We look after paper archives for hospitals and town halls, and our people spend their days walking boxes in and out of compact shelving. I want a mobile manipulator to do that: a wheeled robot with an arm that fetches file boxes and carries them to the desk. We'd build 60 a year for our own sites. Our own technicians keep them running, so they must be able to change a joint or the electronics on site with hand tools. Cost matters, but this is a middle-priced machine, not a cheap one.

The boxes are cardboard, some well worn: 310 mm high, 220 deep, 20 to 60 thick, up to 2 kg. They stand side by side, with gaps down to 3 mm and low dividers up to 35 mm high between them. Shelf boards to serve lie from 0.8 to 1.65 m above the floor. It should bring at least four boxes a trip. Aisles open to 1 m, it has to turn round in a 1.2 m corridor, and the shelving's floor rails make 3 mm steps. Keep it under 200 kg for the old floors. I'd like 0.8 m/s or better and six hours' work on a charge. Our docks are 48 V, with two sprung contacts one above the other, 112 and 141 mm off the floor. Make the arm's tool flange ISO 9409-1-50-4-M6 so we can try other tools. It's dry indoors, with paper dust. We close an aisle while it works there, but staff share the corridors, so it must detect people to performance level d and stop if touched.

We have sheet metal, welding and machining here, plus assembly and test benches. Outside we can get castings, forgings, mouldings, pressings, extrusions, printed parts, gear cutting, heat treatment, grinding, coating, circuit boards and the usual drives and sensors.

## Design

**Three millimetres between boxes**

The gap decides the tool. A suction cup on the box's front needs no gap, but worn cardboard leaks. Ordinary fingers don't fit. I use two blades of 1 mm spring steel, which leave 1 mm at each side in a 3 mm gap. Their lower edges run at least 43 mm above the box's base, over the 35 mm dividers.

I don't want blades to carry the weight, so a folded aluminium ledge lies against the shelf and a slide draws the box onto it. The slide runs 130 mm. The blades then reach about 127 mm past the ledge's nose, alongside a box 220 deep. Drawn in, the box has its centre about 10 mm inside the ledge's flat floor, provided that it stood flush with the shelf's edge.

One pinion of 12 mm pitch radius drives both jaws. The motor's 1.2 N m gives 1.2/0.012 = 100 N, or 50 N a blade. With a friction of 0.2 they pull 2 × 50 × 0.2 = 20 N. Lifting half of a 2 kg box up the 20° ramp and dragging the rest takes about 8 N at the same friction. The draw motor gives 0.5/0.012 = 42 N. The jaws open from 15 to 70 mm, which covers the 20 to 60 mm boxes.

**Reaching 1.65 m from a 1 m aisle**

The ledge's floor hangs 437 mm below the wrist axis (94 to the flange, 343 below it), so the top board needs the wrist at 2,087 mm. Parked 100 mm off the far shelf, the robot has its column 598 mm from the near one, and the J4 axis about 317 mm out from the column.

With a fixed shoulder at 990 mm the wrist would have to be 1,097 mm higher, but upper arm and forearm together measure 408 + 376 = 784 mm. A longer arm would cost torque at every joint and be awkward in the aisle. I put the arm on a lift of 600 mm stroke instead. The shoulder then rises to 1,589 mm and the arm spans only √(317² + 498²) = 590 mm, comfortably bent.

A four-axis arm could serve level shelves, but I want the robot's own rack tilted. At 10° gravity holds the boxes back against g·tan 10° = 1.7 m/s² without any friction. So the arm has six axes. The rack has five slots at 67 mm pitch; a 60 mm box between its blades has 1.5 mm at each side.

**The lift**

An open column with side rails would collect paper dust. I choose a closed electric cylinder: a 60 mm steel ram in an extruded 85 mm aluminium barrel, with a wiper. Ram, arm, gripper and box weigh about 40 kg, or 390 N. The motor's 1.27 N m, geared 30 to 20 onto a screw of 10 mm lead, gives about 1 kN after losses.

A ball screw runs back under load, here with 390 × 0.01/2π × 0.9 = 0.56 N m. A broken belt would cut off the motor's brake, so a second brake of 1.3 N m sits on the screw itself.

Two bushes, 69 mm apart, take the arm's moment: 117 N m at full reach makes 1.7 kN on each, about 0.9 MPa. Four acetal gibs in the barrel's grooves take J1's torque. Two are sprung with 11 N m of preload, so the arm has no turning play at rest.

**Joints a technician can change**

A bought arm would save design work, but a failed joint would send it back to its supplier. Six modules in two sizes suit our own service. Each has a frameless motor, a strain wave reducer, a brake, two encoders and a drive board.

In the 1.65 m pose J2 and J3 carry gripper and box, 5 kg at about 0.5 m, and forearm and wrists, 7.5 kg at about 0.26 m: some 43 N m at J2, and 49 at J3 because the elbow stands about 47 mm behind the shoulder, against 87 rated. The large motor gives 1.4 × 101 = 141 N m before losses, and its brake holds 2 × 101 = 202 N m. J1 turns about a vertical axis, and J6 about one that leans by 10° at most, at the rack, so both mainly accelerate the load. J5 sees about 3 N m from a box turned sideways, against 10.

The modules join by keyholes. Screws stay started in one side, the other side twists over their heads, and an open-ended spanner tightens them. Twelve M4 at 3 N m clamp, on a cautious estimate, with 3.75 kN each; with a friction of 0.15 they hold 12 × 3,750 × 0.048 × 0.15 = 324 N m, above the 204 N m peak. Supply and data leads run through the hollow joints. The camera, rangefinder and antenna leads take an outside hose, and a cable chain follows the lift.

At 180 housings of each size a year, sand-cast A356 beats milling from solid, and die-casting tools wouldn't pay. Bores and faces are machined afterwards. Flanges are turned 6061. Caps are printed nylon, since a mould would hardly pay at 180 a year of each size. The links are drawn tubes with turned ends glued in. J2's peak of 204 N m bends the upper arm and puts up to 204,000/(π × 40² × 25) = 1.6 MPa of shear on its glue, and a cross dowel sets the angle. The glue has still to be chosen, and its fatigue strength tested.

**Wheels over floor rails**

Two drive wheels on the middle axle let the robot turn on the spot. With four castors on a rigid frame, a 3 mm rail could lift a drive wheel clear. So each drive wheel shares a rocker with a rear castor, which gives the wheel about 11 mm either way from the castors' line.

I estimate that the drive wheels carry 43 % of the weight. With a friction of 0.4 they push 0.43 × 1,570 × 0.4 = 270 N; the rear castors need about 210 N to climb 3 mm from rest. The gearmotors give 2 × 23/0.075 = 613 N, so grip is the limit. It also limits braking to about 1.6 m/s².

The chassis is mostly 5 mm steel, with 8 mm shelves, laser-cut, folded and welded, under a 10 mm aluminium deck. Covers are 1.5 and 2 mm sheet. None of it needs tooling at 60 a year.

**Supply, stopping and access**

The 48 V, 30 Ah battery holds 1,440 Wh, which allows at most 240 W on average for six hours. It lies on the chassis floor and slides out at the rear. The drives, navigation computer and fuses sit on a tray above it with one docking connector, so the tray comes out without undoing leads.

Two safety scanners at opposite corners look through a slit round the base. Right under the deck they'd scan at 222 mm and pass over a body lying on the floor, some 200 mm deep. So they hang on 40 mm posts and scan at 182, and the push buttons sit above the slit, at 215. At 1 m/s their field is 600 mm: 150 to react, 310 to stop, 140 to spare. In front it counts from the cable chain's loop, which stands 135 mm out past the bumper. On the arm's side it reaches 190 + 140 = 330 mm from the bumper, past the resting arm. With 140 mm at each side the robot's 795 mm take 1,075 of a 1.2 m corridor. A 1 m aisle leaves only (1,000 − 795)/2 = 102 mm at each side, so the field has to be narrower there, which is allowable only because the aisle is closed. Two bumpers run right round the base, from 50 to 92 mm above the floor.

Assembly starts with the welded chassis and running gear. The lift, built on the bench, follows, then battery, deck, tray and covers, then housing and rack, then the lift's sleeve and head with the cable chain. The arm is twisted on from the shoulder outward, its leads are connected and its caps fitted, and the gripper goes on last.

**Check against the brief**

- Boxes: 20 to 60 mm thick, met with jaws of 15 to 70. At 310 mm high they fit under the slide's rail, which leaves 343 − 16 = 327 mm. The draw rack hangs lower, 2 mm beside a 60 mm box, so bulging ones are to be tried. A 2 kg box uses up the arm's 5 kg if the gripper weighs the estimated 3 kg; to be weighed. Entering a 3 mm gap depends on camera and arm accuracy; to be tested.
- Boards from 0.8 to 1.65 m: met in reach, as the lowest needs the wrist at 1,237 mm, √(317² + 247²) = 402 mm from the lowered shoulder; the whole path with a box in a 1 m aisle is to be tested.
- Four boxes a trip: there is room for five; the arm's path into the outer slots is to be tested.
- Aisle: met in size. With the arm at rest over one side the robot is about 795 mm wide, which leaves about 102 mm at each side. The corridors' field, with its 140, would stop it there. A closed aisle allows a narrower one, but how the safety controller knows for sure that the aisle is closed has to be worked out, and the model has nothing for it.
- Turning: met in size, in a circle of about 1.1 m, which the cable chain's loop sets.
- Rails of 3 mm: to be tested. The estimated wheel loads give 270 N of grip for the 210 N needed.
- Mass: estimated at 160 kg, or 170 with five full boxes, against 200; to be weighed.
- Speed: met, 760°/s × π/180 × 0.075 m = 1.0 m/s against 0.8.
- Six hours: to be tested. Computers and radio alone are rated at 40 + 60 + 12 = 112 W of the 240. Scanners add 8, and the arm's boards and open brakes up to 1.5 × 48 = 72, which leaves 48 W for all else. The average over a working day has to be worked out first, and a larger battery fitted if it passes 240.
- Dock contacts at 112 and 141 mm, 48 V, and the ISO flange, four M6 on 50 mm: met in size. From about 290 mm up, the chain's loop overhangs the dock, so the buyer must be asked how tall the docks are; for taller ones the chain has to move.
- Detection to level d: the scanners are rated for it; the whole safety chain is to be verified. They scan at 182 mm, so they see legs and also a body lying flat, 18 mm below its top. If it is round, they meet it 43 mm behind its front, which the 140 to spare cover. Turning on the spot in a 1.2 m corridor is a miss: the chain's loop passes about 55 mm from the walls, less than the 140 that the field has to spare. How to guard that turn has to be worked out, and the model has nothing for it.
- Stop on touch: missed in part. The bumpers cover the base, and their stopping force is to be tested. Nothing on the housing, rack, arm or cable chain feels a touch, and the resting arm overhangs the base by about 190 mm. Before release all four need touch-sensitive covers that stop the robot as the bumpers do. While it drives, the scanners' field reaches out past the arm: it alone guards the blades and the ledge, which can't work covered. How the covers follow the joints and the chain has to be worked out, and so has what they may weigh on the gripper, since gripper and box already use up the arm's 5 kg. The model doesn't have these covers.
- Service with hand tools: provided for; to be tried. The tray needs side panels, rear skirt and band off first, and the battery the door as well.
- Paper dust: open in part. The lift has its wiper and the joints have seal bands, but the fans draw air through bare slots, and the gripper's racks and rails lie open. Filters and a cleaning interval have to be worked out; the model has no filters.
- Cost: not costed; parts and hours have to be priced before release.

Some other weak spots stay open. At full reach J2 needs about 117 N m, over its rating but under its peak, and J4 about 10.7 against 10 while it draws a box in; both last seconds, but the reducers' mean load over a whole cycle has to be worked out, and the reach cut if it is too high. The lift's bushes span only 99 mm end to end, so 0.05 mm of clearance lets the arm lean 0.5 mm per metre; if the blades then miss a 3 mm gap, the bushes must stand further apart. A J1 torque above 11 N m against the sprung gibs turns the ram up to 0.6° before they seat, so the arm controller needs a lower torque limit for J1 near the boxes, which isn't set yet.

design.py (build123d, millimetres) builds the pieces and their assembly, and ends with product, the parts list, where each made piece names the folder of its shop programs. Its other words: bodies: what moves as one, the first standing still; joins: how the copies of a body hold; joints: a tree, each at 0 in the pose drawn; stops: copies that meet at the end of a range; loops: pins that close a linkage; couples: gears, screws, belts and cables; rolls: how it runs on the floor; cables: drawn only; order: each copy with the way it comes from, and how far; show: about six seconds of the product at work; along: threaded on before the wire is fixed; carries: the load of its use; yearly: how many are made in a year; spec: the ratings, loads, sizes and flows of such a product; drives: what moves each axis; tools: tool points with their payload. Part 1 of 5:

FILE: design.py
"""Archive-handling mobile manipulator: wheeled base, screw lift, six-axis arm, blade gripper and box rack."""
import math
from collections import defaultdict
from functools import cache
from itertools import accumulate
from types import SimpleNamespace

from build123d import *


# ---------------------------------------------------------------- sizes: base
BASE_W, BASE_L, BASE_R = 580, 790, 90
DECK_Z, DECK_T, DECK_EDGE = 290, 10, 4
DECK_UNDER = DECK_Z - DECK_T
DECK_HATCH = (120, 200, -130)  # width, length and y of the opening for lift and cables
DECK_EYES = (243, (-308, 348))  # M10 for lifting eyes, plugged; the rear pair stands behind the pods
COVER_T, SILL_T = 1.5, 2
EDGE_BREAK = 0.3  # all laser-cut metal edges are broken so far, on the brush deburrer before bending or in the tumbler; they are drawn square
SKIRT_Z, SLIT_Z, SLIT_TOP = 50, 175, 198
SILL_UNDER = SLIT_Z - SILL_T
BUMPER_H, BUMPER_T = 42, 12
RIB_Z, RIB_W, RIB_T, RIB_FINGER = 80, 20, 3, (100, 30)  # it backs the bumper; x and width of the fingers that bear on the chassis' ends
STAY_Y, STAY_IN, STAY_END, STAY_FOOT, STAY_SCREW_Y = (-165, -95), 245, 36, 24, 20  # a stay at each side reaches round the wheel, and joins the two ribs
SIDE_PANEL_L, SIDE_PANEL_Z, PANEL_SLIT, PANEL_WEB = 270, 125, 14, 20  # the slit runs on under the side's light, so that the scanner sees the whole flank
STRIP_L, STRIP_H, STRIP_Z = 185, 9, 248
BUTTON_D, BUTTON_Y, BUTTON_Z = 19, -55, 215
BAR_L, BAR_H, BAR_T, BAR_Z, BAR_SCREW_X = 138, 21, 4, (112, 141), (-58, 0, 58)
CONTACT_WINDOW, CONTACT_BLOCK, CONTACT_Z = (188, 68), (216, 76, 15), 130
FRAME_T, FLOOR_Z, FRAME_X, FRAME_Y, FRAME_LIP, LIP_Y = 5, 33, 140, 330, 48, 255  # welded chassis
WHEEL_D, WHEEL_W, TRACK = 150, 40, 430
CASTOR_X, FRONT_CASTOR_Y, REAR_CASTOR_Y, CASTOR_H, CASTOR_D, CASTOR_TRAIL, CASTOR_HOLES = 214, -290, 310, 100, 75, 30, (51.5, 61.5)
ROCKER_X, ROCKER_T, ROCKER_SWING = 160, 8, 3  # it gives the drive wheel 11 up and down from the castors' line
PIVOT_Y, PIVOT_Z = 130, 110  # the drive wheels carry 43 %, and brake at 1.6 m/s2 with a friction of 0.4; with the rack full the front castors stay down to 3 m/s2
PIVOT_D, PIVOT_PCD, BOSS_D, BOSS_L, PIVOT_COLLAR = 20, 42, 36, 36, 8
STOP_ARM, STOP_ANGLE, STOP_D = 90, 15, 12
GEARHEAD_D, GEARHEAD_PCD, HUB_PCD, HUB_X = 64, 79, 36, 200
BATTERY, BATTERY_Y, DOCK, POST_W, POST_T, POST_TOP = (220, 220, 165), 180, (25, 60), 20, 8, 200  # battery, its socket and the door posts
GUIDE_W, GUIDE_T, GUIDE_FLARE, SLIDE_GAP = 12, 8, (4.5, 26), 0.5  # the battery's guides, and the room at each side of what slides in
TRAY_Z, TRAY_T, TRAY_Y = 206, 3, (-58, 320)
COUPLER_H, COUPLER_PLUG, COUPLER_SOCKET = 30, (250, 20), 32  # the tray's docking connector: height, width and depth of its plug, and depth of its socket
SCANNER_AT, SCANNER_PLATE, SCANNER_POST, HOOD_ROOM = (226, -331), 8, 40, 43  # it hangs from the deck on posts, and scans at 182, below the top of a body that lies flat
WAY_D, WALL_WAY_D, WAY_Y, WAY_Z, BUMPER_WAY, BUTTON_WAY = 16, 24, -120, 244, (185, -245), 245  # cable ways

# ---------------------------------------------------------------- sizes: housing, mast and rack
PANEL_T, HOUSING_X, HOUSING_Y, HOUSING_TOP, HOUSING_R, HOUSING_LEG = 2, 180, 238, 606, 22, 63
HOUSING_SEAM, HOUSING_SCREW_Y, HOUSING_SCREW_Z = 214, 195, (313, 427, 542, 588)
HOUSING_SLIT_X, HOUSING_SLIT_Z, HOUSING_TAB = 151, 390, (98, 138)
VISOR = (128, 90, 387)  # half widths at the top and bottom of the black panel, and its lower edge
PLINTH = (127, 102, 308, 345)  # half widths and heights of the grey panel
GLOW_Z, GLOW_L = 488, 113
POD_Y, POD_Z, POD_L, POD_H, POD_R, POD_X = 95, 458, 450, 244, 25, 255
CABLE_PORT, PORT_SCREW_X = (117, -198, 36), (-45, 45)  # x, y and diameter of the opening in the housing's top, and the screws beside it
PORT_WAY, PORT_LEADS = Vector(0.6, -0.8, 0), {11: -8.5, 6: 0, 5: 5.5, 4: 10}  # each lead's diameter and its place along that way
TOP_STOP, MAST_STOP_Z, SWITCH_AT, SWITCH_HOLE = (-105, -130), 1000, (125, 540), 22.3  # a stop button beside the column and one on the mast's back; main switch and release key
FAN_X, FAN_Z, POD_UNIT_Y, LIMIT_WAY = 117, 420, 45, (40, -120, 7)
FAN, POD_FAN, POD_FAN_Y, GRILLE = (80, 71.5), (60, 50), 282, (4, 8)  # size and hole pitch of each fan, and width and pitch of the slots
POD_INLET = (-188, 14, 38)  # first slot, count and length; 22 m3/h come in under the pod's nose and leave behind the housing, 8 K warmer
MAST_W, MAST_L, MAST_WALL, MAST_Y, MAST_FOOT = 150, 120, 3, 305, (210, 132, 8)
RACK_Y, RACK_Z, RACK_TILT, RACK_L, RACK_H, RACK_LOW, RACK_STEP, RACK_T = 190, 1121, 10, 200, 187, 60, 100, 3
SLOTS, SLOT_PITCH, DIVIDER_T = 5, 67, 2  # a 60 box between the blades has 1.5 at each side
LEAF_T, LEAF_W, LEAF_ROOT, LEAF_Z, LEAF_R, LEAF_TURN, LEAF_OUT = 0.4, 20, (108, 118), 160, 80, 40, 24  # two leaves above the blades centre a box of 20 or more

# ---------------------------------------------------------------- sizes: lift
LIFT_Y, STROKE, LEAD = -178, 600, 10
BARREL, BARREL_R, BARREL_BORE, BARREL_Z, BARREL_TOP, BARREL_SCREW = 85, 10, 72, 100, 733, 33
DOWEL_SEAT, DOWEL_DEPTH, DOWEL_SLOT = 4.02, 9, 5.2  # at each end of the barrel one dowel enters a reamed hole, and the other a slot of this length
GROOVE_W, GROOVE_R = 14, 41  # as extruded; the piston's gibs run in these, greased for life
LUG_ANGLES, LUG_FLAT, LUG_H, GIB_R, GIB_W, GIB_T, GIB_GIVE = (45, 135, 225, 315), 33, 16, 36.7, 7, 2.5, 0.4  # a sprung gib gives so far before it seats on its lug
GIB_SPRING, GIB_SPRING_L, GIB_SPRING_FREE, GIB_SPRING_PITCH = (5.5, 1.1, 4), 9.5, 11.2, 7  # diameter, wire and working coils: 74 N each, shot-peened
RAM_D, RAM_BORE, RAM_Z, RAM_TOP = 60, 35, 128, 848
SLEEVE_FLANGE, SLEEVE_CONE, SLEEVE_TOP = (127, 14), (95, 80), 836
HEAD_HUB, HEAD_D, HEAD_Z, HEAD_T = 105, 160, 844, 12  # it stays 2 over the sleeve when the lower buffer has given all it can
NUT_D, NUT_PCD, NUT_ANGLES, NUT_FLANGE, PISTON_T, PISTON_WEB = 36, 47, (0, 45, 135, 180, 225, 315), 10, 22, 6
THRUST_Z, SCREW_TOP, BELT_Z, BELT_SPAN, PULLEY_TEETH, LIFT_MOTOR_Z = 78, 775, 46, 99.7, (30, 20), 69
THRUST_D, THRUST_W, CAP_GAP = 35, 15.9, 0.3  # bearing 3202; the cap's nose clamps its outer ring, and its rim stays so far off the foot
SCREW_BRAKE, BRAKE_WAY, BELT_SENSOR = (56, 14.5, 49), (15, 66), (62, BELT_Z)  # diameter, height and bolt circle; y and z of its lead and of the sensor
SENSOR_NUT = (18, 6)  # flats and height of the thin nut M12 x 1 that locks the belt sensor against the foot
MOTOR_PLATE, PLATE_SCREWS, BELT_TAKE_UP = (118, 78, 10), (49, 20), 4  # the plate slides so far each way to tension the belt
BELT_HATCH, BELT_COVER = (70, 141, 44.5), (80, 182, 2)  # width, length and y of the floor's opening, and its cover
LIMIT_Z = (123, 175, 721)  # lower limit, home and upper limit sensor
CHAIN_X, CHAIN_W, CHAIN_H, CHAIN_PITCH, CHAIN_FOOT = -12, 58, 26, 33, (-272, 685)  # y and z of the first pin
CHAIN_LEAN, CHAIN_BENDS, CHAIN_SWING = 12, 10 * [0] + 10 * [19.4] + 13 * [0], (-10, 30)  # the foot's slant, the angle at each pin as it hangs, and what a pin allows
HANGER, HANGER_W, HANGER_Y, HANGER_WAY, HOSE_FOOT = (50, 75, 6), 54, -106, (-14, 895), (-8, 916, 21)  # the angle, x and z of its cable way, and x, z and stand-off of the hose

# ---------------------------------------------------------------- sizes: arm
FOOT_Z, FOOT_D, FOOT_T, FOOT_PCD = 868, 168, 22, 142
SHOULDER_H, UPPER_ARM, FOREARM, ELBOW_BACK, TOOL_L = 122, 408, 376, 121.5, 94
YAW, LEAN, DROP, HEADING = -4, 2, 39, -6
UPPER_TUBE, FORE_TUBE, TUBE_WALL, SPIGOT_L, COLLAR_L = 86, 75, 3, 25, 29
RING_LEAD = (3, 15)  # length and angle of the lead-in for a collar's O-ring
CLOCK_Z, CLOCK_SIDE = 18, {"Upper arm": 1, "Forearm": -1}  # a cross dowel clocks each end in its tube, on the far side
ELBOW_X, ELBOW_WALL = 95, 5
ELBOW_ROWS = [((56, 0), (-56, 0)), ((56.5, 4), (-55, 16)), ((58, 8), (-46, 43)), ((61, 11.5), (-24, 70)), ((66, 14), (10, 86)), ((74, 15.5), (48, 91)), ((84, 16), (78, 91)), ((95, 16), (95, 91))]  # inner and outer end of each round section
HOSE_D, UPPER_CLAMP, FORE_CLAMP = 28, (208, 102), (255, 86)  # along the link, and the hose's distance from its axis
CLAMP_W = {"Upper arm": 44, "Forearm": 20}
JOURNAL_FIT, BORE_FIT = 0.015, 0.02  # a rotor bearing is pressed onto its journal (m5), and bonded into its bore (H7) with retaining compound
END_ROOM = 0.4  # behind the rear rotor bearing: it finds its own place before its bond sets, so the flange's screws never load the balls
STUD_RELIEF = (10, 1)  # diameter and depth of the room in a housing's floor for each standoff's tip
TRACK_FIT, TUBE_SEAT, GLUE_LINE = 0.02, 0.6, 0.1  # the bearing slips over the seal's track; a tube's ends are bored so much wider than it is drawn
CORD, CORD_W, CORD_H = 1, 1.3, 0.75  # the O-rings of a reducer's grease room, and their grooves
CLAMP_POST, CLAMP_ARM, CLAMP_H, TIE_OFF = 6, 2, 4.6, 0.75  # the lead clamp over each wire tube: its height over the board, its arm, its saddle and half the saddle's wall
RATIO, BOARD_T, BEARING_W, SEAL_W, PLATE_T, RING_T = 101, 1.6, 7, 4, 6, 3
# Joint modules, round hat reducers of size 25 (110 x 34) and 14 (70 x 23.5).
# z = 0 is the face of the output flange, +z runs to the cap
LARGE = SimpleNamespace(
    tag="L", size=25, od=118, port_d=112, out=68, port=72.5, top=147, seam=45, slant=15, cap_r=10, blend=4,
    lip_d=109, lip=4, groove=4.5, flange=10, hub_d=86, pilot_d=84, pilot=6, m=4, keys=12, key_pcd=96, key_hole=9.6, twist=12, key_l=12, locator=16,
    ring_d=110, ring_t=25, ring_pcd=102, ring_n=12, ring_l=35, gear=44, gear_seal=75, output_d=85, output_pcd=73, output_n=16, output_l=16, spline_d=64, recess=56, web=4,
    wave_z=18, wave_t=9, wave_m=3, wave_pcd=24, wave_l=12, shaft_d=30, shaft_bore=18, bearing_d=42, seal_d=40, seal_z=35, nose=50, front_d=88,
    stator_d=85, stack_z=54, stack=13, coil=5.5, gap_d=63, rotor_bore=51, floor=78, rear_d=107, rear_pcd=95, rear_l=14,
    brake_d=70, brake_h=16, brake_pcd=60, post=30, post_pcd=84, cap_post=25, board_d=96, tube_d=16, tube_seal=22, tube_bore=12, tube_pcd=25, liner=(10, 7, 18), window=22, window_z=91,
    notch=(25, 9), lead=3.6, wire=2, terminal=(6.35, 6.3, 5),  # the board's notch, the bus and motor leads, and the terminals' pitch, half depth and mouth height
    arch=(11, 80), bundle=7.8,  # radius and rise of the bus leads' bends from their terminal over to the wire tube, and their width in its clamp
    sockets={"port": (25, 0), "tube": (38, 225), "wrist": (41, 150), "motor": (26, -50), "port CAN": (40, 28), "tube CAN": (41, 200), "brake": (30, 40)},  # radius and angle on the board's top
    rated=87, peak=204, speed=150, motor_nm=1.4, brake_nm=2, grams=dict(fixed=640, output=620, wave=170, stack=164, coil=172, rotor=120, brake=330, disc=55))
SMALL = SimpleNamespace(
    tag="S", size=14, od=78, port_d=75, out=47.5, port=55, top=112, seam=33, slant=12, cap_r=7, blend=3,
    lip_d=72, lip=3.5, groove=3.2, flange=8, hub_d=54, pilot_d=53, pilot=6, m=3, keys=8, key_pcd=62, key_hole=7.5, twist=15, key_l=10, locator=12,
    ring_d=70, ring_t=17, ring_pcd=64, ring_n=8, ring_l=25, gear=31.5, gear_seal=45, output_d=54, output_pcd=44, output_n=8, output_l=12, spline_d=37, recess=34, web=3,
    wave_z=15, wave_t=6.5, wave_m=2, wave_pcd=15.5, wave_l=8, shaft_d=20, shaft_bore=11, bearing_d=32, seal_d=28, seal_z=28, nose=33.5, front_d=56,
    stator_d=50, stack_z=43.5, stack=8, coil=4, gap_d=35, rotor_bore=26, floor=59, rear_d=70, rear_pcd=61, rear_l=12,
    brake_d=46, brake_h=12, brake_pcd=39, post=25, post_pcd=55, cap_post=15, board_d=65, tube_d=10, tube_seal=14, tube_bore=8, tube_pcd=19, liner=(6, 8, 12), window=13, window_z=66,
    notch=(16, 6.5), lead=2, wire=1.4, terminal=(3.5, 3.8, 3.5), arch=(6.3, 90), bundle=4.6,
    sockets={"port": (17, 0), "tube": (26, 225), "motor": (24, -35), "port CAN": (26.5, 30), "tube CAN": (26.5, 255), "brake": (17, 48)},
    rated=10, peak=36, speed=180, motor_nm=0.25, brake_nm=0.5, grams=dict(fixed=200, output=165, wave=40, stack=40, coil=36, rotor=28, brake=110, disc=18))
for s in (LARGE, SMALL):
    s.mouth, s.plate_top, s.pocket = s.flange + 1, s.floor + PLATE_T, s.od / 2 + 0.5
    s.front_bearing, s.rear_bearing, s.board = s.seal_z + SEAL_W + 1, s.floor - 4, s.plate_top + s.post
    s.shaft_z, s.shaft_top, s.tail_d, s.coil_bore = s.wave_z + s.wave_t - 2, s.board - 5, s.shaft_d - 2, s.stator_d - 2.4
    s.board_top, s.notch_r, s.key_z = s.board + BOARD_T, s.board_d / 2 - s.notch[1], s.plate_top + 8
    s.tube_top, s.encoder_d, s.tube_ring = s.board_top + 4, s.shaft_d + 6, s.tube_d + 8
KEYS = {"screw": (4, 28, 2.5, 1.8), "motor": (5, 16, 3, 2.3), "brake": (3, 10, 1.8, 1.4)}  # DIN 6885: width, length, and depth in shaft and hub
TOOL_END, TOOL_FLOOR, TOOL_PCD, TOOL_PILOT = TOOL_L - SMALL.out, 15, 50, 31.5  # ISO 9409-1-50-4-M6
TOOL_BOARD_D, TOOL_POST_X, TOOL_BOARD_TOP, TOOL_SOCKETS = 48, 18, TOOL_FLOOR + 6 + BOARD_T, {"tube": (17.5, 0), "tube CAN": (18, 42), "tool": (12, 180)}

# ---------------------------------------------------------------- sizes: gripper (x along the blades, z = 0 at the tool flange)
TOWER_W, TOWER_BACK, TOWER_FRONT, TOWER_H, TOWER_T, CROWN_T, CROWN_NOSE = 84, -80, 35, 340, 1.5, 8, 150
TOWER_IN = TOWER_W / 2 - TOWER_T
VENT_X, VENT_Z, VENT_PITCH, VENT_ROWS = (-58, -43, -28, -13, 13), -32, 19, 14
BLADE_T, BLADE_TIP, BLADE_ROOT, BLADE_TOP, BLADE_NOSE = 1, 175, 28, -195, -225
BLADE_BEVEL, RAMP = (2, 10), (9, 20)  # length and angle of the lead-ins on the blades' and the ledge's tips
LEDGE_T, LEDGE_Z, LEDGE_LIP, LEDGE_HEEL = 1.5, -343, -300, -318  # its floor, and the top of its sides before and beside the tower
BULKHEAD_T, PINION_Z, PINION_TEETH, RAIL_OFF, RAIL_H, RACK_PLATE = 8, -250, 24, 35, 10, 6  # module 1
DRAW, DRAW_RAIL, DRAW_HOME, DRAW_H, DRAW_AT = 130, (-39, 141), -14, 13, (-18, -18, -44)  # the slide's stroke, rail, carriage and motor
ANGLE, ANGLE_W, NECK_TOP, FRONT_POST = (40, 5), 48, -30, 25
GAP, GAP_MIN, GAP_MAX = 60, 15, 70
ANTENNA, ANTENNA_AT, BRACKET_T, CAMERA_X, FINDER_AT = (125, 14), (100, 46, -30), 2, 134, (78, -20)

PITCH = {2: 0.4, 2.5: 0.45, 3: 0.5, 4: 0.7, 5: 0.8, 6: 1, 8: 1.25, 10: 1.5, 12: 1.75}
CLEAR = {2: 2.4, 2.5: 2.9, 3: 3.4, 4: 4.5, 5: 5.5, 6: 6.6, 8: 9, 10: 11}
HEAD = {2: 3.8, 2.5: 4.5, 3: 5.5, 4: 7, 5: 8.5, 6: 10, 8: 13}
FLATS, HEX_H, NUT_H = {3: 5.5, 4: 7, 5: 8}, {3: 2, 4: 2.8, 5: 3.5}, {3: 2.4, 4: 3.2, 5: 4.7}
WASHER = {3: (7, 3.2, 0.5), 4: (9, 4.3, 0.8)}  # ISO 7089, 300 HV
CLINCH, CLINCH_BODY = {3: 4.2, 4: 5.4, 5: 6.4}, {3: (6.3, 1.5), 4: (7.9, 2), 5: (8.7, 2)}  # a self-clinching nut's hole, and its body
ORANGE, BLACK, WHITE, GREY = "#d97a2b paint", "#1d1e22 paint", "#e6e7ec paint", "#4a4c54 paint"
ANODISED, DARK, PALE = "#1b1b20 anodised", "#26262c plastic", "#c3c7d6 paint"
X, Y, Z = Vector(1, 0, 0), Vector(0, 1, 0), Vector(0, 0, 1)
UP, DOWN = (Align.CENTER, Align.CENTER, Align.MIN), (Align.CENTER, Align.CENTER, Align.MAX)
CUT, BOTH = Mode.SUBTRACT, (-1, 1)


# ---------------------------------------------------------------- features
def sin(a):
    return math.sin(math.radians(a))


def cos(a):
    return math.cos(math.radians(a))


def tan(a):
    return math.tan(math.radians(a))


def circle(pcd, count, z, start=0):
    """Points on a bolt circle."""
    return [(pcd / 2 * cos(start + 360 * k / count), pcd / 2 * sin(start + 360 * k / count), z) for k in range(count)]


def corners(x, y, z, centre=(0, 0)):
    return [(centre[0] + i * x, centre[1] + j * y, z) for i in BOTH for j in BOTH]


def shifted(points, by):
    return [Vector(p) + Vector(by) for p in points]


def frame(origin, z, x=None):
    return Location(Plane(origin, x_dir=x, z_dir=z))


def wire(points, closed=True):
    """A line through corners; a third number rounds that corner."""
    ends = []
    for before, here, after in zip(points[-1:] + points[:-1], points, points[1:] + points[:1]):
        p = Vector(*here[:2])
        a, b = (Vector(*before[:2]) - p).normalized(), (Vector(*after[:2]) - p).normalized()
        r, half = (here[2] if len(here) > 2 else 0), a.get_angle(b) / 2
        ends.append((p + a * (r / tan(half)), p + (a + b).normalized() * (r / sin(half) - r), p + b * (r / tan(half))) if r else (p,))
    edges = []
    for here, after in zip(ends, ends[1:] + ends[:closed]):
        edges += [Edge.make_three_point_arc(*here)] if len(here) > 1 else []
        edges += [Edge.make_line(here[-1], after[0])] if (here[-1] - after[0]).length > 1e-6 else []
    return Wire(edges)


def outline(points):
    return Face(wire(points))


def rounded(w, h, r, x=0, y=0):
    return [(x - w / 2, y - h / 2, r), (x + w / 2, y - h / 2, r), (x + w / 2, y + h / 2, r), (x - w / 2, y + h / 2, r)]


def prism(points, axis, start, end, mode=Mode.ADD):
    """Extrudes an outline along an axis. Its corners are (y, z) for "x", (x, z) for "y" and (x, y) for "z"."""
    plane = {"x": Plane.YZ.offset(start), "y": Plane.XZ.offset(-start), "z": Plane.XY.offset(start)}[axis]
    extrude(plane * outline(points), amount=end - start, dir={"x": X, "y": Y, "z": Z}[axis], mode=mode)


def strip(path, t, r):
    """The section of a bent sheet: path is one of its faces, and the metal lies to the left. r is the inside radius, or a corner's third number."""
    points = [Vector(*p[:2]) for p in path]
    ways = [(b - a).normalized() for a, b in zip(points, points[1:])]
    near, far = [], []
    for k, p in enumerate(points):
        a, b = ways[max(k - 1, 0)], ways[min(k, len(ways) - 1)]
        q, turn = p + Z.cross(a + b) * (t / (1 + a.dot(b))), a.cross(b).Z
        inside = path[k][2] if len(path[k]) > 2 else r
        near.append((p.X, p.Y, (inside + t * (turn > 0)) * (abs(turn) > 1e-6)))
        far.append((q.X, q.Y, (inside + t * (turn < 0)) * (abs(turn) > 1e-6)))
    return near + far[::-1]


def spin(profile, mode=Mode.ADD):
    """Revolves (diameter, z) corners about z; a third number chamfers that corner."""
    points = []
    for before, here, after in zip(profile[-1:] + profile[:-1], profile, profile[1:] + profile[:1]):
        p = Vector(here[0] / 2, here[1])
        points += [p + (Vector(q[0] / 2, q[1]) - p).normalized() * here[2] for q in (before, after)] if len(here) > 2 else [p]
    revolve(Plane.XZ * outline([(p.X, p.Y) for p in points]), Axis.Z, mode=mode)


def ring(outer, inner, z0, z1, mode=Mode.ADD):
    spin([(inner, z0), (outer, z0), (outer, z1), (inner, z1)], mode)


def block(x0, x1, y0, y1, z0, z1, mode=Mode.ADD):
    with Locations(((x0 + x1) / 2, (y0 + y1) / 2, (z0 + z1) / 2)):
        Box(abs(x1 - x0), abs(y1 - y0), abs(z1 - z0), mode=mode)


def bosses(points, out, d, height):
    with Locations(*[frame(p, out) for p in points]):
        Cylinder(d / 2, height, align=UP)


def holes(points, out, d, depth):
    """Holes into a face that looks along out."""
    with Locations(*[frame(p, out) for p in points]):
        Cylinder(d / 2, depth, align=DOWN, mode=CUT)


def tapped(points, out, m, depth):
    """Blind threads; the tap drill goes three pitches further."""
    holes(points, out, m, depth)
    holes(points, out, round(m - PITCH[m], 2), depth + 3 * PITCH[m])


def counterbored(points, out, m, depth, sink):
    holes(points, out, CLEAR[m], depth)
    holes(points, out, HEAD[m] + (0.5 if m < 4 else 1), sink)


def countersunk(points, out, m, depth):
    holes(points, out, CLEAR[m], depth)
    with Locations(*[frame(p, out) for p in points]):
        Cone(CLEAR[m] / 2, 1.12 * m, 1.12 * m - CLEAR[m] / 2, align=DOWN, mode=CUT)  # ISO 10642


def threads(points, out, m, depth, male=False, pitch=None):
    return [{"male": male, "d": m, "pitch": pitch or PITCH[m], "from": list(Vector(p)), "to": list(Vector(p) - out * depth)} for p in points]


# ---------------------------------------------------------------- the list of pieces
PIECES, SHAPES = {}, {}


def piece(name, entry, maker):
    PIECES[name], SHAPES[name] = entry, cache(maker)
    return SHAPES[name]


def made(name, material, finish, **more):
    return lambda maker: piece(name, {"folder": name.lower().replace(" ", "_"), "material": material, "finish": finish, **more}, maker)


def bought(name, sold_as, material, finish, grams, **more):
    return lambda maker: piece(name, {"bought": sold_as, "material": material, "finish": finish, "grams": grams, **more}, maker)


def make_ring(outer, inner, height):
    with BuildPart() as p:
        ring(outer, inner, 0, height)
    return p.part


def make_fastener(standard, m, length):
    with BuildPart() as p:
        tip = [(m, -length, 0.12 * m), (0, -length)]
        if standard == "ISO4762":
            spin([(0, m), (HEAD[m], m, 0.1 * m), (HEAD[m], 0), (m, 0), *tip])
        elif standard == "ISO7380":
            spin([(0, 0.55 * m), (0.9 * m, 0.55 * m), (1.55 * m, 0.33 * m), (1.9 * m, 0.08 * m), (1.9 * m, 0), (m, 0), *tip])
        elif standard == "ISO10642":
            spin([(0, 0), (2.24 * m, 0), (m, -0.62 * m), *tip])
        elif standard == "ISO4026":
            spin([(0, 0), (m, 0), *tip])
        else:
            prism([q[:2] for q in circle(FLATS[m] / cos(30), 6, 0)], "z", 0, NUT_H[m] if standard == "ISO4032" else HEX_H[m])
            ring(m, 0, 0, m, CUT) if standard == "ISO4032" else spin([(0, 0), (m, 0), *tip])
        if standard not in ("ISO4017", "ISO4032"):
            top, key = {"ISO4762": (m, 0.8), "ISO7380": (0.55 * m, 0.62), "ISO10642": (0, 0.62), "ISO4026": (0, 0.5)}[standard]
            prism([q[:2] for q in circle(key * m / cos(30), 6, 0)], "z", top - 0.45 * m, top, CUT)
    return p.part


def fastener(kind, m, length=0):
    standard = {"Cap screw": "ISO4762", "Button screw": "ISO7380", "Sunk screw": "ISO10642", "Set screw": "ISO4026", "Hex screw": "ISO4017", "Nut": "ISO4032"}[kind]
    size = f"M{m:g}" + (f"x{length:g}" if length else "")
    if f"{kind} {size}" not in PIECES:
        piece(f"{kind} {size}", {"bought": f"{standard} {size}", "finish": "blackened steel"}, lambda: make_fastener(standard, m, length))
    return f"{kind} {size}"


def washer(m):
    piece(name := f"Washer M{m}", {"bought": f"ISO7089 M{m}", "finish": "blackened steel"}, lambda: make_ring(*WASHER[m]))
    return name


def make_o_ring(d, cord):
    with BuildPart() as p:
        Torus((d + cord) / 2, cord / 2)
    return p.part


def o_ring(d):
    piece(name := f"O-ring {d}x{CORD}", {"bought": f"ORING {d}x{CORD}", "finish": "black rubber"}, lambda: make_o_ring(d, CORD))
    return name


def make_clinch_nut(m):
    d, h = CLINCH_BODY[m]
    with BuildPart() as p:
        spin([(m, -0.9), (CLINCH[m], -0.9), (CLINCH[m], 0), (d, 0), (d, h), (m, h)])
    return p.part


def clinch_nut(m):
    piece(name := f"Clinch nut M{m}", {"bought": f"CLINCH M{m}", "finish": "zinc steel"}, lambda: make_clinch_nut(m))
    return name


def make_dowel(d, length):
    with BuildPart() as p:
        spin([(0, 0), (d, 0, 0.1 * d), (d, length, 0.1 * d), (0, length)])
    return p.part


def dowel(d, length):
    piece(name := f"Dowel {d}x{length}", {"bought": f"ISO2338 {d}x{length}", "finish": "bright steel"}, lambda: make_dowel(d, length))
    return name


def make_standoff(length):
    with BuildPart() as p:
        prism([q[:2] for q in circle(FLATS[3] / cos(30), 6, 0)], "z", 0, length)
        ring(3, 0, -6, 0)
        holes([(0, 0, length)], Z, 3, min(8, length - 1))
    return p.part


def standoff(length):
    name = f"Standoff M3x{length}"
    listed = threads([(0, 0, 0)], Z, 3, 6, male=True) + threads([(0, 0, length)], Z, 3, min(8, length - 1))
    bought(name, f"hexagon standoff M3 x {length}, male 6", "brass", "nickel", round(0.2 * length, 1), threads=listed)(lambda: make_standoff(length))
    return name


def key_outline(kind, d, z):
    """The floor of a key seat on the +x side of a shaft."""
    width, length, depth, _ = KEYS[kind]
    with BuildSketch(Plane.YZ.offset(d / 2 - depth)) as section:
        with Locations((0, z)):
            SlotOverall(length, width, rotation=90)
    return section.sketch


def keyway(kind, d, z0, z1):
    width, _, _, depth = KEYS[kind]
    block(0, d / 2 + depth, -width / 2 - 0.01, width / 2 + 0.01, z0, z1, CUT)


def make_key(kind):
    section = key_outline(kind, 0, 0)
    with BuildPart() as p:
        extrude(section, amount=KEYS[kind][0], dir=X)
    return p.part


def key(kind):
    width, length, *_ = KEYS[kind]
    bought(name := f"Key {width}x{length}", f"parallel key DIN 6885 A {width} x {width} x {length}", "steel C45", "bright steel", round(0.0075 * width ** 2 * length, 1))(lambda: make_key(kind))
    return name


def bearing(name, sold_as, d, outer, width, grams):
    split = d + 0.32 * (outer - d)
    bought(name + " inner", sold_as, "bearing steel", "bright steel", round(0.35 * grams))(lambda: make_ring(split, d, width))
    bought(name + " outer", sold_as, "bearing steel", "bright steel", round(0.65 * grams))(lambda: make_ring(outer, split + 0.1, width))


# ---------------------------------------------------------------- arm: the keyhole coupling
def key_points(s, z, turned=0):
    return circle(s.key_pcd, s.keys, z, 180 / s.keys + turned)


def port_features(s, at, depth):
    """The side of a coupling that carries the started screws: pilot bore, threads and the locating screw's hole."""
    plane = Plane(at)
    with Locations(at):
        Cylinder(s.pilot_d / 2, depth, align=DOWN, mode=CUT)
        Cone(s.pilot_d / 2, s.pilot_d / 2 + 0.5, 0.5, align=DOWN, mode=CUT)
    tapped([plane.from_local_coords(p) for p in key_points(s, 0)], plane.z_dir, s.m, s.key_l - s.lip + 1)
    holes([plane.from_local_coords((s.port_d / 2 + 1, 0, -s.pilot / 2))], plane.x_dir, 3, (s.port_d - s.pilot_d) / 2 + 2)


def lip_profile(s):
    """Pilot (f7), lip and spanner groove of the other side."""
    return [(s.pilot_d - 0.07, -s.pilot, 0.5), (s.pilot_d - 0.07, 0), (s.lip_d, 0, 0.3), (s.lip_d, s.lip), (s.hub_d, s.lip)]


def keyholes(s):
    with BuildSketch() as slots:
        with PolarLocations(0, s.keys, start_angle=180 / s.keys):
            SlotArc(Edge.make_circle(s.key_pcd / 2, start_angle=0, end_angle=s.twist), CLEAR[s.m])
        with Locations(*key_points(s, 0, s.twist)):
            Circle(s.key_hole / 2)
    extrude(slots.sketch, amount=s.lip, dir=Z, mode=CUT)
    holes([(s.pilot_d / 2, 0, -s.pilot / 2)], X, 3.1, 3)  # takes the locating screw's tip


def port_frame(s):
    return frame((s.port, 0, s.out), X, Y)


def seam_plane(s, lower=0):
    return Plane((0, 0, s.out + s.seam - lower), x_dir=(cos(s.slant), 0, sin(s.slant)), z_dir=(-sin(s.slant), 0, cos(s.slant)))


# ---------------------------------------------------------------- arm: joint modules
def ring_points(s, z):
    return circle(s.ring_pcd, s.ring_n, z, 180 / s.ring_n)


def output_points(s, z):
    return circle(s.output_pcd, s.output_n, z, 180 / s.output_n)


def rear_points(s, z):
    return circle(s.rear_pcd, 4, z, 45)


def post_points(s, z):
    return circle(s.post_pcd, 3, z, 60)


def brake_points(s, z):
    return circle(s.brake_pcd, 3, z, 60)


def housing_bore(s):
    """Seats of the reducer, the front flange and the stator, then the room for brake and board."""
    shoulder = s.stack_z + s.stack
    return [(s.ring_d + 1, s.mouth), (s.ring_d, s.mouth + 0.5), (s.ring_d, s.gear), (s.front_d, s.gear), (s.front_d, s.gear + 3), (s.stator_d + 0.05, s.gear + 3, 0.5),
            (s.stator_d + 0.05, shoulder), (s.coil_bore, shoulder), (s.coil_bore, s.floor, 0.5), (s.rear_d, s.floor), (s.rear_d, s.top)]


def housing_body(s, spare=8):
    """Barrel and port, blended; both are longer than the finished housing."""
    with BuildPart() as p:
        with Locations(frame((0, 0, s.mouth - spare), Z, -X)):
            Cylinder(s.od / 2, s.top - s.mouth + spare, align=UP)
        with Locations(frame((0, 0, s.out), X)):
            Cylinder(s.port_d / 2, s.port + spare, align=UP)
        fillet(p.edges().filter_by(GeomType.BSPLINE), s.blend)
    return p.part


def make_housing(s):
    body = housing_body(s)
    with BuildPart() as p:
        add(body)
        for end in (seam_plane(s), Plane(port_frame(s)), Plane((0, 0, s.mouth), z_dir=-Z)):
            split(bisect_by=end, keep=Keep.BOTTOM)
        spin([(0, s.mouth), *housing_bore(s), (0, s.top)], CUT)
        port_features(s, port_frame(s), s.port - s.pocket)
        holes([(s.pocket, 0, s.window_z)], X, s.window, 8)  # the wires' way from the port to the board
        tapped(ring_points(s, s.gear), -Z, s.m, s.ring_l - s.ring_t + 2)
        tapped(rear_points(s, s.floor), Z, s.m, s.rear_l - PLATE_T + 2)
        holes(post_points(s, s.floor), Z, *STUD_RELIEF)
    return p.part


def make_cap(s):
    wall, seat = 2.5, s.board_top + s.cap_post
    with BuildPart() as skirt:  # a lip that enters the housing
        ring(s.od - 2, s.rear_d - 3, s.out, s.top)
        split(bisect_by=seam_plane(s), keep=Keep.TOP)
        ring(s.rear_d - 0.6, s.rear_d - 3, s.out, s.top)
        split(bisect_by=seam_plane(s, 3), keep=Keep.TOP)
        split(bisect_by=seam_plane(s, -3), keep=Keep.BOTTOM)
    with BuildPart() as p:
        revolve(Plane.XZ * outline(strip([(s.od / 2, s.out), (s.od / 2, s.top), (0, s.top)], wall, s.cap_r - wall)), Axis.Z)
        split(bisect_by=seam_plane(s), keep=Keep.TOP)
        add(skirt.part)
        bosses(post_points(s, seat), Z, 9, s.top - seat - 1)
        counterbored(post_points(s, s.top), Z, 3, s.top - seat, s.top - seat - 3)
    return p.part


def make_output_flange(s):
    with BuildPart() as p:
        rim, pilot, groove = s.lip + s.groove, s.flange + 2, s.tube_d + 2 * CORD_W
        spin([(s.recess, -s.pilot, 0.5), *lip_profile(s), (s.hub_d, rim), (s.lip_d, rim), (s.lip_d, s.flange, 0.3), (s.spline_d - 0.04, s.flange),
              (s.spline_d - 0.04, pilot, 0.5), (s.tube_d, pilot), (s.tube_d, s.web + CORD_H), (groove, s.web + CORD_H), (groove, s.web), (s.recess, s.web)])
        keyholes(s)
        counterbored(output_points(s, -s.pilot), -Z, s.m, s.pilot + s.flange, s.pilot + 2)
        tapped(circle(s.tube_pcd, 3, s.web), -Z, 2.5, 4.3)  # blind, for this is the floor of the grease room
    return p.part


def make_wire_tube(s):
    with BuildPart() as p:  # hardened to 50 HRC and ground where the tube seal runs
        spin([(s.tube_bore, s.web - 2.5, 0.3), (s.tube_pcd + 7, s.web - 2.5, 0.3), (s.tube_pcd + 7, s.web), (s.tube_d - 0.04, s.web), (s.tube_d - 0.04, s.tube_top, 0.3), (s.tube_bore, s.tube_top, 0.3)])
        holes(circle(s.tube_pcd, 3, s.web - 2.5), -Z, CLEAR[2.5], 2.5)
    return p.part


def make_tube_liner(s):
    bore, length, flange = s.liner
    with BuildPart() as p:  # the leads twist on its rounded mouth, and never touch the steel
        spin([(bore, -length), (s.tube_bore, -length, 0.3), (s.tube_bore, 0), (flange, 0), (flange, 1), (bore, 1)])
        fillet(p.edges().group_by(Axis.Z)[-1].sort_by(SortBy.RADIUS)[0], 0.9)
    return p.part


def make_lead_clamp(s):
    r, post = s.bundle / 2, -s.post_pcd / 2
    with BuildPart() as p:  # it stands between two standoffs, and a tie through its saddle takes the twist off the terminals
        prism([(post - 4, -4, 3.9), (-r, -4), (-r, 4), (post - 4, 4, 3.9)], "z", 0, CLAMP_ARM)
        prism([(-r - 5, -r - 4, 3), (-1, -r - 4, 0.5), (-1, r + 4, 0.5), (-r - 5, r + 4, 3)], "z", 0, CLAMP_H)
        holes([(0, 0, CLAMP_H)], Z, s.bundle, CLAMP_H)
        with BuildSketch(Plane((-TIE_OFF, 0, CLAMP_H / 2))):  # the tie's tunnel
            Circle(r + TIE_OFF + 1.5)
            Circle(r + TIE_OFF, mode=CUT)
        extrude(amount=1.4, both=True, mode=CUT)
        holes([(post, 0, CLAMP_ARM)], Z, CLEAR[3], CLAMP_ARM)
    return p.part


def make_lead_tie(s):
    with BuildPart() as p:
        ring(s.bundle + 2 * TIE_OFF + 2, s.bundle + 2 * TIE_OFF, -1.25, 1.25)
        block(s.bundle / 2 + 1, s.bundle / 2 + 4.5, -2.2, 2.2, -2.2, 2.2)
    return p.part


def make_motor_shaft(s):
    a, b, collar, journal = s.front_bearing + BEARING_W, s.rear_bearing, s.shaft_d + 3, s.shaft_d + JOURNAL_FIT
    seat, top, key_seat = s.rotor_bore - 0.04, s.stack_z + s.stack, key_outline("brake", s.tail_d, s.key_z)
    track = s.shaft_d - TRACK_FIT
    with BuildPart() as p:  # hardened to 50 HRC and ground where the shaft seal runs
        spin([(s.shaft_bore, s.shaft_z), (track, s.shaft_z, 0.5), (track, s.front_bearing - 0.5), (journal, s.front_bearing - 0.5), (journal, a), (collar, a), (collar, s.stack_z - 1), (seat, s.stack_z - 1, 0.5), (seat, top),
              (seat + 3, top), (seat + 3, top + 2), (collar, top + 2), (collar, b), (journal, b), (journal, b + BEARING_W + 1, 0.5),
              (s.tail_d - 0.03, b + BEARING_W + 1), (s.tail_d - 0.03, s.shaft_top, 0.3), (s.tube_seal, s.shaft_top, 0.3), (s.tube_seal, s.shaft_top - RING_T), (s.shaft_bore, s.shaft_top - RING_T)])
        tapped(circle(s.wave_pcd, 4, s.shaft_z), -Z, s.wave_m, s.wave_l - s.wave_t + 3.5)
        extrude(key_seat, amount=3, dir=X, mode=CUT)
    return p.part


def make_front_flange(s):
    top, bore, plate, lip = s.front_bearing + BEARING_W, s.bearing_d + BORE_FIT, s.gear + 3, s.seal_z + SEAL_W
    hub = [(s.bearing_d + 6, plate), (s.bearing_d + 6, top, 0.5)] * (top > plate)
    with BuildPart() as p:  # its nose carries the seal into the flexspline's hat
        spin([(s.seal_d, s.seal_z, 0.3), (s.nose, s.seal_z, 0.5), (s.nose, s.gear), (s.front_d - 0.04, s.gear), (s.front_d - 0.04, plate, 0.5), *hub,
              (bore, top, 0.3), (bore, s.front_bearing), (s.shaft_d + 6, s.front_bearing), (s.shaft_d + 6, lip), (s.seal_d, lip)])
    return p.part


def make_rear_flange(s):
    seat, spigot, bore = s.rear_bearing + BEARING_W + END_ROOM, s.coil_bore - 0.04, s.bearing_d + BORE_FIT
    with BuildPart() as p:
        spin([(bore, s.rear_bearing, 0.3), (s.bearing_d + 6, s.rear_bearing), (s.bearing_d + 6, s.floor - 2), (spigot, s.floor - 2, 0.5), (spigot, s.floor), (s.rear_d - 1, s.floor),
              (s.rear_d - 1, s.plate_top, 0.5), (s.shaft_d + 6, s.plate_top), (s.shaft_d + 6, seat), (bore, seat)])
        prism(rounded(60, s.window + 2, 4, s.coil_bore / 2 + 26, 0), "z", s.floor - 2, s.plate_top, CUT)  # way for the motor's leads and the bus
        holes(rear_points(s, s.plate_top), Z, CLEAR[s.m], PLATE_T)
        holes(post_points(s, s.plate_top), Z, 3, PLATE_T + 2)
        holes(brake_points(s, s.plate_top), Z, 3, PLATE_T + 4)
    return p.part


def make_drive_board(s):
    with BuildPart() as p:
        ring(s.board_d, s.tube_ring + 1, 0, BOARD_T)  # it lifts off over the output's encoder ring
        prism(rounded(40, s.notch[0], 2, s.notch_r + 20), "z", 0, BOARD_T, CUT)  # all leads come up here to its top
        holes(post_points(s, BOARD_T), Z, 3.2, BOARD_T)
    return p.part


def make_gap_ring(s):
    with BuildPart() as p:
        ring(s.lip_d + 3.4, s.lip_d + 0.2, s.lip + 0.2, s.mouth - 0.3)
        block(-s.od, 0, -0.4, 0.4, 0, s.mouth, CUT)  # split, so that it springs over the flange
    return p.part


def make_flexspline(s):
    with BuildPart() as p:  # hat-shaped flexspline on the crossed roller bearing's outer ring; teeth, rollers and lip seal are left out
        cup, face = s.spline_d - 0.4, s.gear - s.ring_t
        spin([(s.output_d + 0.2, face), (s.ring_d - 0.03, face, 0.3), (s.ring_d - 0.03, s.gear, 0.3), (cup - 1.4, s.gear), (cup - 1.4, s.wave_z - 1), (cup, s.wave_z - 1), (cup, s.gear - 2), (s.output_d + 0.2, s.gear - 2)])
        ring(s.gear_seal + 2 * CORD_W, s.gear_seal, s.gear - CORD_H, s.gear, CUT)
        holes(ring_points(s, face), -Z, CLEAR[s.m], s.ring_t)
    return p.part


def make_circular_spline(s):
    with BuildPart() as p:
        ring(s.output_d, s.spline_d, s.flange, s.gear - 2.3)
        ring(s.spline_d + 2 * CORD_W, 0, s.flange, s.flange + CORD_H, CUT)
        holes(output_points(s, s.flange), -Z, s.m, s.output_l + 4 - s.flange)
    return p.part


def make_wave_generator(s):
    with BuildPart() as p:
        top = s.wave_z + s.wave_t
        spin([(s.shaft_bore, s.wave_z), (s.spline_d - 2, s.wave_z, 0.5), (s.spline_d - 2, top, 0.5), (s.shaft_d, top), (s.shaft_d, s.shaft_z), (s.shaft_bore, s.shaft_z)])
        holes(circle(s.wave_pcd, 4, s.wave_z), -Z, CLEAR[s.wave_m], s.wave_t - 2)
    return p.part


def slot_points(s, z):
    return circle((s.gap_d + s.coil_bore + 2.5) / 2, 18, z)


def make_stator(s):
    with BuildPart() as p:
        ring(s.stator_d, s.gap_d, s.stack_z, s.stack_z + s.stack)
        holes(slot_points(s, s.stack_z), -Z, 2.4, s.stack)
    return p.part


def make_windings(s):
    with BuildPart() as p:
        for z in (s.stack_z - s.coil, s.stack_z + s.stack):
            spin([(s.gap_d + 4.5, z, 1), (s.coil_bore - 2, z, 1), (s.coil_bore - 2, z + s.coil, 1), (s.gap_d + 4.5, z + s.coil, 1)])
        bosses(slot_points(s, s.stack_z - 1), Z, 2.4, s.stack + 2)
    return p.part


def make_rotor(s):
    with BuildPart() as p:
        ring(s.gap_d - 1.2, s.rotor_bore, s.stack_z, s.stack_z + s.stack)
    return p.part


def make_brake(s):
    with BuildPart() as p:  # magnet body, armature and counter plate
        ring(s.brake_d, s.tail_d + 7, s.plate_top, s.plate_top + s.brake_h)
        ring(s.brake_pcd - 7, 0, s.plate_top + s.brake_h - 4.2, s.plate_top + s.brake_h - 1.8, CUT)
        counterbored(brake_points(s, s.plate_top + s.brake_h), Z, 3, s.brake_h, 3)
    return p.part


def make_brake_disc(s):
    with BuildPart() as p:
        ring(s.tail_d + 6.6, s.tail_d, s.plate_top + 2, s.shaft_top - RING_T)
        ring(s.brake_pcd - 8, s.tail_d, s.plate_top + s.brake_h - 4, s.plate_top + s.brake_h - 2)
        keyway("brake", s.tail_d, s.plate_top, s.shaft_top)
        holes([brake_screw(s)], -X, 3, 5)
    return p.part


def brake_screw(s):
    return (-s.tail_d / 2 - 3.3, 0, s.shaft_top - RING_T - 2.5)


def make_reader():
    with BuildPart() as p:
        block(0, 5, -4, 4, 0, 7.5)
    return p.part


def list_module(s):
    t, g = " " + s.tag, s.grams
    reducer = f"strain wave reducer, hat type {s.size} with crossed roller bearing, {s.ring_d} x {s.gear - s.flange:g}, 100 to 1, {s.rated} N m"
    motor = f"frameless torque motor {s.stator_d} x {s.stack}, bore {s.rotor_bore}, {s.motor_nm} N m, 48 V"
    brake = f"spring-applied brake, hollow, keyed hub, {s.brake_nm} N m, 48 V, {s.brake_d} x {s.brake_h}"
    made("Joint housing" + t, "aluminium A356", ORANGE)(lambda: make_housing(s))
    made("Joint cap" + t, "PA12", DARK)(lambda: make_cap(s))
    made("Output flange" + t, "aluminium 6061-T6", ANODISED)(lambda: make_output_flange(s))
    made("Wire tube" + t, "steel C45", "bright steel")(lambda: make_wire_tube(s))
    made("Motor shaft" + t, "steel C45", "bright steel")(lambda: make_motor_shaft(s))
    made("Front flange" + t, "aluminium 6061-T6", "aluminium")(lambda: make_front_flange(s))
    made("Rear flange" + t, "aluminium 6061-T6", "aluminium")(lambda: make_rear_flange(s))
    made("Drive board" + t, "FR4", "green")(lambda: make_drive_board(s))
    made("Lead clamp" + t, "PA12", DARK)(lambda: make_lead_clamp(s))
    made("Gap ring" + t, "PA12", ORANGE, flexible=True)(lambda: make_gap_ring(s))
    made("Seal band" + t, "rubber EPDM", "black rubber")(lambda: make_ring(s.lip_d + 4, s.lip_d - 0.7, s.lip))  # stretched on
    bought("Flexspline" + t, reducer, "alloy steel", "blackened steel", g["fixed"])(lambda: make_flexspline(s))
    bought("Circular spline" + t, reducer, "bearing steel", "bright steel", g["output"], threads=threads(output_points(s, s.flange), -Z, s.m, s.output_l + 4 - s.flange))(lambda: make_circular_spline(s))
    bought("Wave generator" + t, reducer, "alloy steel", "bright steel", g["wave"])(lambda: make_wave_generator(s))
    bought("Stator" + t, motor, "laminated silicon steel", "steel", g["stack"])(lambda: make_stator(s))
    bought("Windings" + t, motor, "copper, potted", "copper", g["coil"])(lambda: make_windings(s))
    bought("Rotor" + t, motor, "steel ring with neodymium magnets", "nickel", g["rotor"])(lambda: make_rotor(s))
    bought("Brake" + t, brake, "steel", "zinc steel", g["brake"])(lambda: make_brake(s))
    bought("Brake disc" + t, brake, "steel", "grey steel", g["disc"], threads=threads([brake_screw(s)], -X, 3, 3.3))(lambda: make_brake_disc(s))
    bought("Shaft seal" + t, f"shaft seal {s.shaft_d} x {s.seal_d} x {SEAL_W}", "rubber NBR", "black rubber", 3)(lambda: make_ring(s.seal_d, s.shaft_d - 0.04, SEAL_W))
    bought("Tube seal" + t, f"shaft seal {s.tube_d} x {s.tube_seal} x {RING_T}", "rubber NBR", "black rubber", 1)(lambda: make_ring(s.tube_seal, s.tube_d - 0.06, RING_T))  # keeps the reducer's grease off brake and board
    bought("Tube liner" + t, f"plastic flanged bush {s.liner[0]} x {s.tube_bore} x {s.liner[1]}, flange {s.liner[2]}", "PA6", "white plastic", 0.5)(lambda: make_tube_liner(s))
    bought("Lead tie" + t, "cable tie 100 x 2.5", "PA6", "white plastic", 0.2)(lambda: make_lead_tie(s))
    bought("Motor encoder ring" + t, f"magnetic encoder ring {s.encoder_d}, bore {s.tail_d}, incremental", "steel", "blackened steel", 8)(lambda: make_ring(s.encoder_d, s.tail_d, RING_T))
    bought("Output encoder ring" + t, f"magnetic encoder ring {s.tube_ring}, bore {s.tube_d}, absolute 18 bit", "steel", "blackened steel", 5)(lambda: make_ring(s.tube_ring, s.tube_d, RING_T))
    bearing("Rotor bearing" + t, f"thin section bearing {s.shaft_d} x {s.bearing_d} x {BEARING_W}, radial, clearance C3", s.shaft_d, s.bearing_d, BEARING_W, s.shaft_d - 3)


for s in (LARGE, SMALL):
    list_module(s)
bought("Encoder reader", "magnetic encoder read head, board mount, 3.3 V", "plastic", "black plastic", 1)(make_reader)


# ---------------------------------------------------------------- arm: foot, links and tool end
FOOT_H = SHOULDER_H - LARGE.out
FOOT_PORT, FOOT_CABLE = frame((0, 0, FOOT_H), Z, Y), (0, -LARGE.port_d / 2 + 1, 34)
ELBOW_Z = ELBOW_BACK - LARGE.out

ELBOW_PORTS = frame((0, 0, 0), -Z, Y), frame((ELBOW_X, 0, ELBOW_Z), X, Y)
TOOL_PORT, TOOL_SOCKET = frame((0, 0, TOOL_END), Z, Y), (-SMALL.port_d / 2 + 0.5, 0, 30)
UPPER_END, FORE_END = 16, SMALL.mouth  # where each tube starts, from the coupling's face


@made("Arm foot", "aluminium 6061-T6", ANODISED)
def make_arm_foot():
    with BuildPart() as p:
        spin([(LARGE.pilot_d, 0, 0.5), (FOOT_D, 0, 1), (FOOT_D, FOOT_T, 3), (LARGE.port_d, FOOT_T), (LARGE.port_d, FOOT_H), (LARGE.pilot_d, FOOT_H)])
        port_features(LARGE, FOOT_PORT, 8)
        counterbored(circle(FOOT_PCD, 4, FOOT_T, 45), Z, 8, FOOT_T, 8)
        holes(shifted([FOOT_CABLE], -Y * 2), -Y, 21, 2)  # spot face
        holes([FOOT_CABLE], -Y, 16, 17)  # M16 x 1.5
        holes([(FOOT_PCD / 2, 0, 0)], -Z, 6.02, 7)  # H7 for the dowel that takes J1's torque
    return p.part


def tube_seat(d):
    return d - 2 * TUBE_WALL + TUBE_SEAT


def clock_holes(link, d, heights, size):
    holes([(0, CLOCK_SIDE[link] * d / 2, z) for z in heights], Y * CLOCK_SIDE[link], size, 6)


@made("Upper arm end", "aluminium 6061-T6", ANODISED)
def make_upper_arm_end():
    spigot = tube_seat(UPPER_TUBE) - 2 * GLUE_LINE
    with BuildPart() as p:
        spin([(spigot - 9, -LARGE.pilot, 0.5), *lip_profile(LARGE), (UPPER_TUBE, UPPER_END), (spigot, UPPER_END), (spigot, UPPER_END + SPIGOT_L, 1), (spigot - 9, UPPER_END + SPIGOT_L, 0.5)])
        keyholes(LARGE)
        clock_holes("Upper arm", spigot, [UPPER_END + CLOCK_Z], 4.02)
    return p.part


def make_link_tube(link, d, length, lead=0, angle=0):
    bore, seat, deep, nose = d - 2 * TUBE_WALL, tube_seat(d), SPIGOT_L + 1, d - 2 * lead * tan(angle)
    skin = [(nose, 0), *[(d, lead), (d, length - lead)] * bool(lead), (nose, length)]
    with BuildPart() as p:  # both ends are faced, which sets the link's length, and bored (H8) for the glued spigots
        spin([(seat, 0, 0.5), *skin, (seat, length, 0.5), (seat, length - deep), (bore, length - deep), (bore, deep), (seat, deep)])
        clock_holes(link, d, [CLOCK_Z, length - CLOCK_Z], 3.98)
    return p.part


@made("Upper arm tube", "aluminium 6061-T6", ORANGE)
def make_upper_arm_tube():
    return make_link_tube("Upper arm", UPPER_TUBE, UPPER_ARM - 2 * (LARGE.port + UPPER_END), *RING_LEAD)  # the lead-ins' edges are polished round, and the rings go on greased


COLLAR_GROOVE = COLLAR_L - 3  # its O-ring is squeezed from 2.5 to 2


@made("Collar", "PA12", DARK)
def make_collar():
    s, mouth, neck, groove = LARGE, LARGE.lip_d + 0.4, UPPER_TUBE + 0.6, UPPER_TUBE + 4
    with BuildPart() as p:
        spin([(mouth, 0, 0.3), (s.od - 1, 0), (s.od - 1, 12), (UPPER_TUBE + 9, COLLAR_L), (neck, COLLAR_L), (neck, COLLAR_GROOVE + 1.6), (groove, COLLAR_GROOVE + 1.6), (groove, COLLAR_GROOVE - 1.6),
              (neck, COLLAR_GROOVE - 1.6), (neck, COLLAR_L - 6), (UPPER_TUBE + 8, COLLAR_L - 6), (mouth, 11)])
    return p.part


piece("Collar ring", {"bought": f"ORING {UPPER_TUBE}x2.5", "finish": "black rubber"}, lambda: make_o_ring(UPPER_TUBE, 2.5))


def elbow_body(wall=0):
    """The bend, lofted through round sections."""
    sections = []
    for inner, outer in ELBOW_ROWS:
        a, b = Vector(inner[0], 0, inner[1]), Vector(outer[0], 0, outer[1])
        rim = [(a + b) / 2 + ((a - b).normalized() * cos(t) + Y * sin(t)) * ((a - b).length / 2 - wall) for t in range(0, 361, 45)]
        sections.append(Wire([Edge.make_three_point_arc(*rim[k:k + 3]) for k in (0, 2, 4, 6)]))
    return Solid.make_loft(sections)


def elbow_room(print_l=0):
    """The cored hollow; it leaves a thick rim for the threads at each end."""
    with BuildPart() as p:
        add(elbow_body(ELBOW_WALL))
        block(-80, 120, -80, 80, -10, 15, CUT)
        block(ELBOW_X - 13, 120, -80, 80, -10, 120, CUT)
        fillet(p.faces().filter_by(GeomType.PLANE).edges(), 3)
        bosses([(0, 0, -print_l)], Z, LARGE.pilot_d - 8, print_l + 22)
        bosses([(ELBOW_X + print_l, 0, ELBOW_Z)], -X, SMALL.pilot_d - 8, print_l + 20)
    return p.part


@made("Elbow", "aluminium A356", ORANGE)
def make_elbow():
    room = elbow_room(1)
    with BuildPart() as p:
        add(elbow_body())
        add(room, mode=CUT)
        for s, at in zip((LARGE, SMALL), ELBOW_PORTS):
            port_features(s, at, s.pilot + 1)
    return p.part


@made("Forearm end", "aluminium 6061-T6", ANODISED)
def make_forearm_end():
    s, spigot = SMALL, tube_seat(FORE_TUBE) - 2 * GLUE_LINE
    with BuildPart() as p:
        spin([(s.pilot_d - 10, -s.pilot, 0.5), *lip_profile(s), (s.hub_d, s.lip + s.groove), (s.lip_d, s.lip + s.groove), (s.lip_d, FORE_END), (spigot, FORE_END),
              (spigot, FORE_END + SPIGOT_L, 1), (spigot - 6, FORE_END + SPIGOT_L, 0.5), (spigot - 6, FORE_END + 3), (s.pilot_d - 10, FORE_END + 3)])
        keyholes(s)
        clock_holes("Forearm", spigot, [FORE_END + CLOCK_Z], 4.02)
    return p.part


@made("Forearm tube", "aluminium 6061-T6", ORANGE)
def make_forearm_tube():
    return make_link_tube("Forearm", FORE_TUBE, FOREARM - ELBOW_X - SMALL.port - 2 * FORE_END)


TOOL_POSTS = [(0, i * TOOL_POST_X, TOOL_FLOOR) for i in BOTH]


@made("Tool end", "aluminium 6061-T6", ANODISED)
def make_tool_end():
    s = SMALL
    with BuildPart() as p:
        spin([(12, 5), (TOOL_PILOT, 5), (TOOL_PILOT, 0, 0.5), (63, 0, 0.5), (63, 4), (s.port_d, 4, 2), (s.port_d, TOOL_END), (s.pilot_d, TOOL_END), (s.pilot_d, TOOL_FLOOR), (12, TOOL_FLOOR)])
        port_features(s, TOOL_PORT, 8)
        tapped(circle(TOOL_PCD, 4, 0, 45), -Z, 6, 10)
        holes([(TOOL_PCD / 2, 0, 0)], -Z, 6.02, 7)  # H7 for the pin
        tapped(TOOL_POSTS, Z, 3, 7)
        holes(shifted([TOOL_SOCKET], -X), -X, 12, 1)  # spot face
        holes([TOOL_SOCKET], -X, 8, 12)  # M8 x 1
    return p.part


@made("Tool board", "FR4", "green")
def make_tool_board():
    with BuildPart() as p:
        ring(TOOL_BOARD_D, 0, 0, BOARD_T)
        holes([(x, y, BOARD_T) for x, y, _ in TOOL_POSTS], Z, 3.2, BOARD_T)
    return p.part


def make_socket(m):
    with BuildPart() as p:
        spin([(0, -9), (m, -9), (m, 0), (m + 3.5, 0), (m + 3.5, 10, 1), (0, 10)])
    return p.part


for name, m, pitch, poles, grams in (("Foot socket", 16, 1.5, "2 + 4 poles, 25 A, 50 A peak", 28), ("Tool socket", 8, 1, "4 poles, 3 A", 8)):
    bought(name, f"circular connector, keyed, {poles}, front mount M{m}, with its plug", "brass", "nickel", grams, threads=threads([(0, 0, 0)], Z, m, 9, True, pitch))(lambda m=m: make_socket(m))


def make_band_clamp(d, width):
    with BuildPart() as p:
        ring(d + 2.4, d, 10 - width, 10)
        block(d / 2 + 0.6, d / 2 + 16, -9, 9, -9, 9)
        bosses([(d / 2 + 7, -20, 0)], Y, 9, 40)  # its draw bolt
        holes([(d / 2 + 16, 0, 0)], X, 6, 10)
    return p.part


def make_hose_holder(stem):
    with BuildPart() as p:
        bosses([(0, 0, 0)], Z, 12, stem - HOSE_D / 2)
        ring(6, 0, -8, 0)
        bosses([(-7, 0, stem)], X, HOSE_D + 10, 14)
        holes([(7, 0, stem)], X, HOSE_D + 1, 14)
    return p.part


bought("Foot hose holder", f"conduit holder {HOSE_D}, M6 stud, {HOSE_FOOT[2]} high", "PA6", "black plastic", 16, threads=threads([(0, 0, 0)], Z, 6, 8, male=True))(lambda: make_hose_holder(HOSE_FOOT[2]))
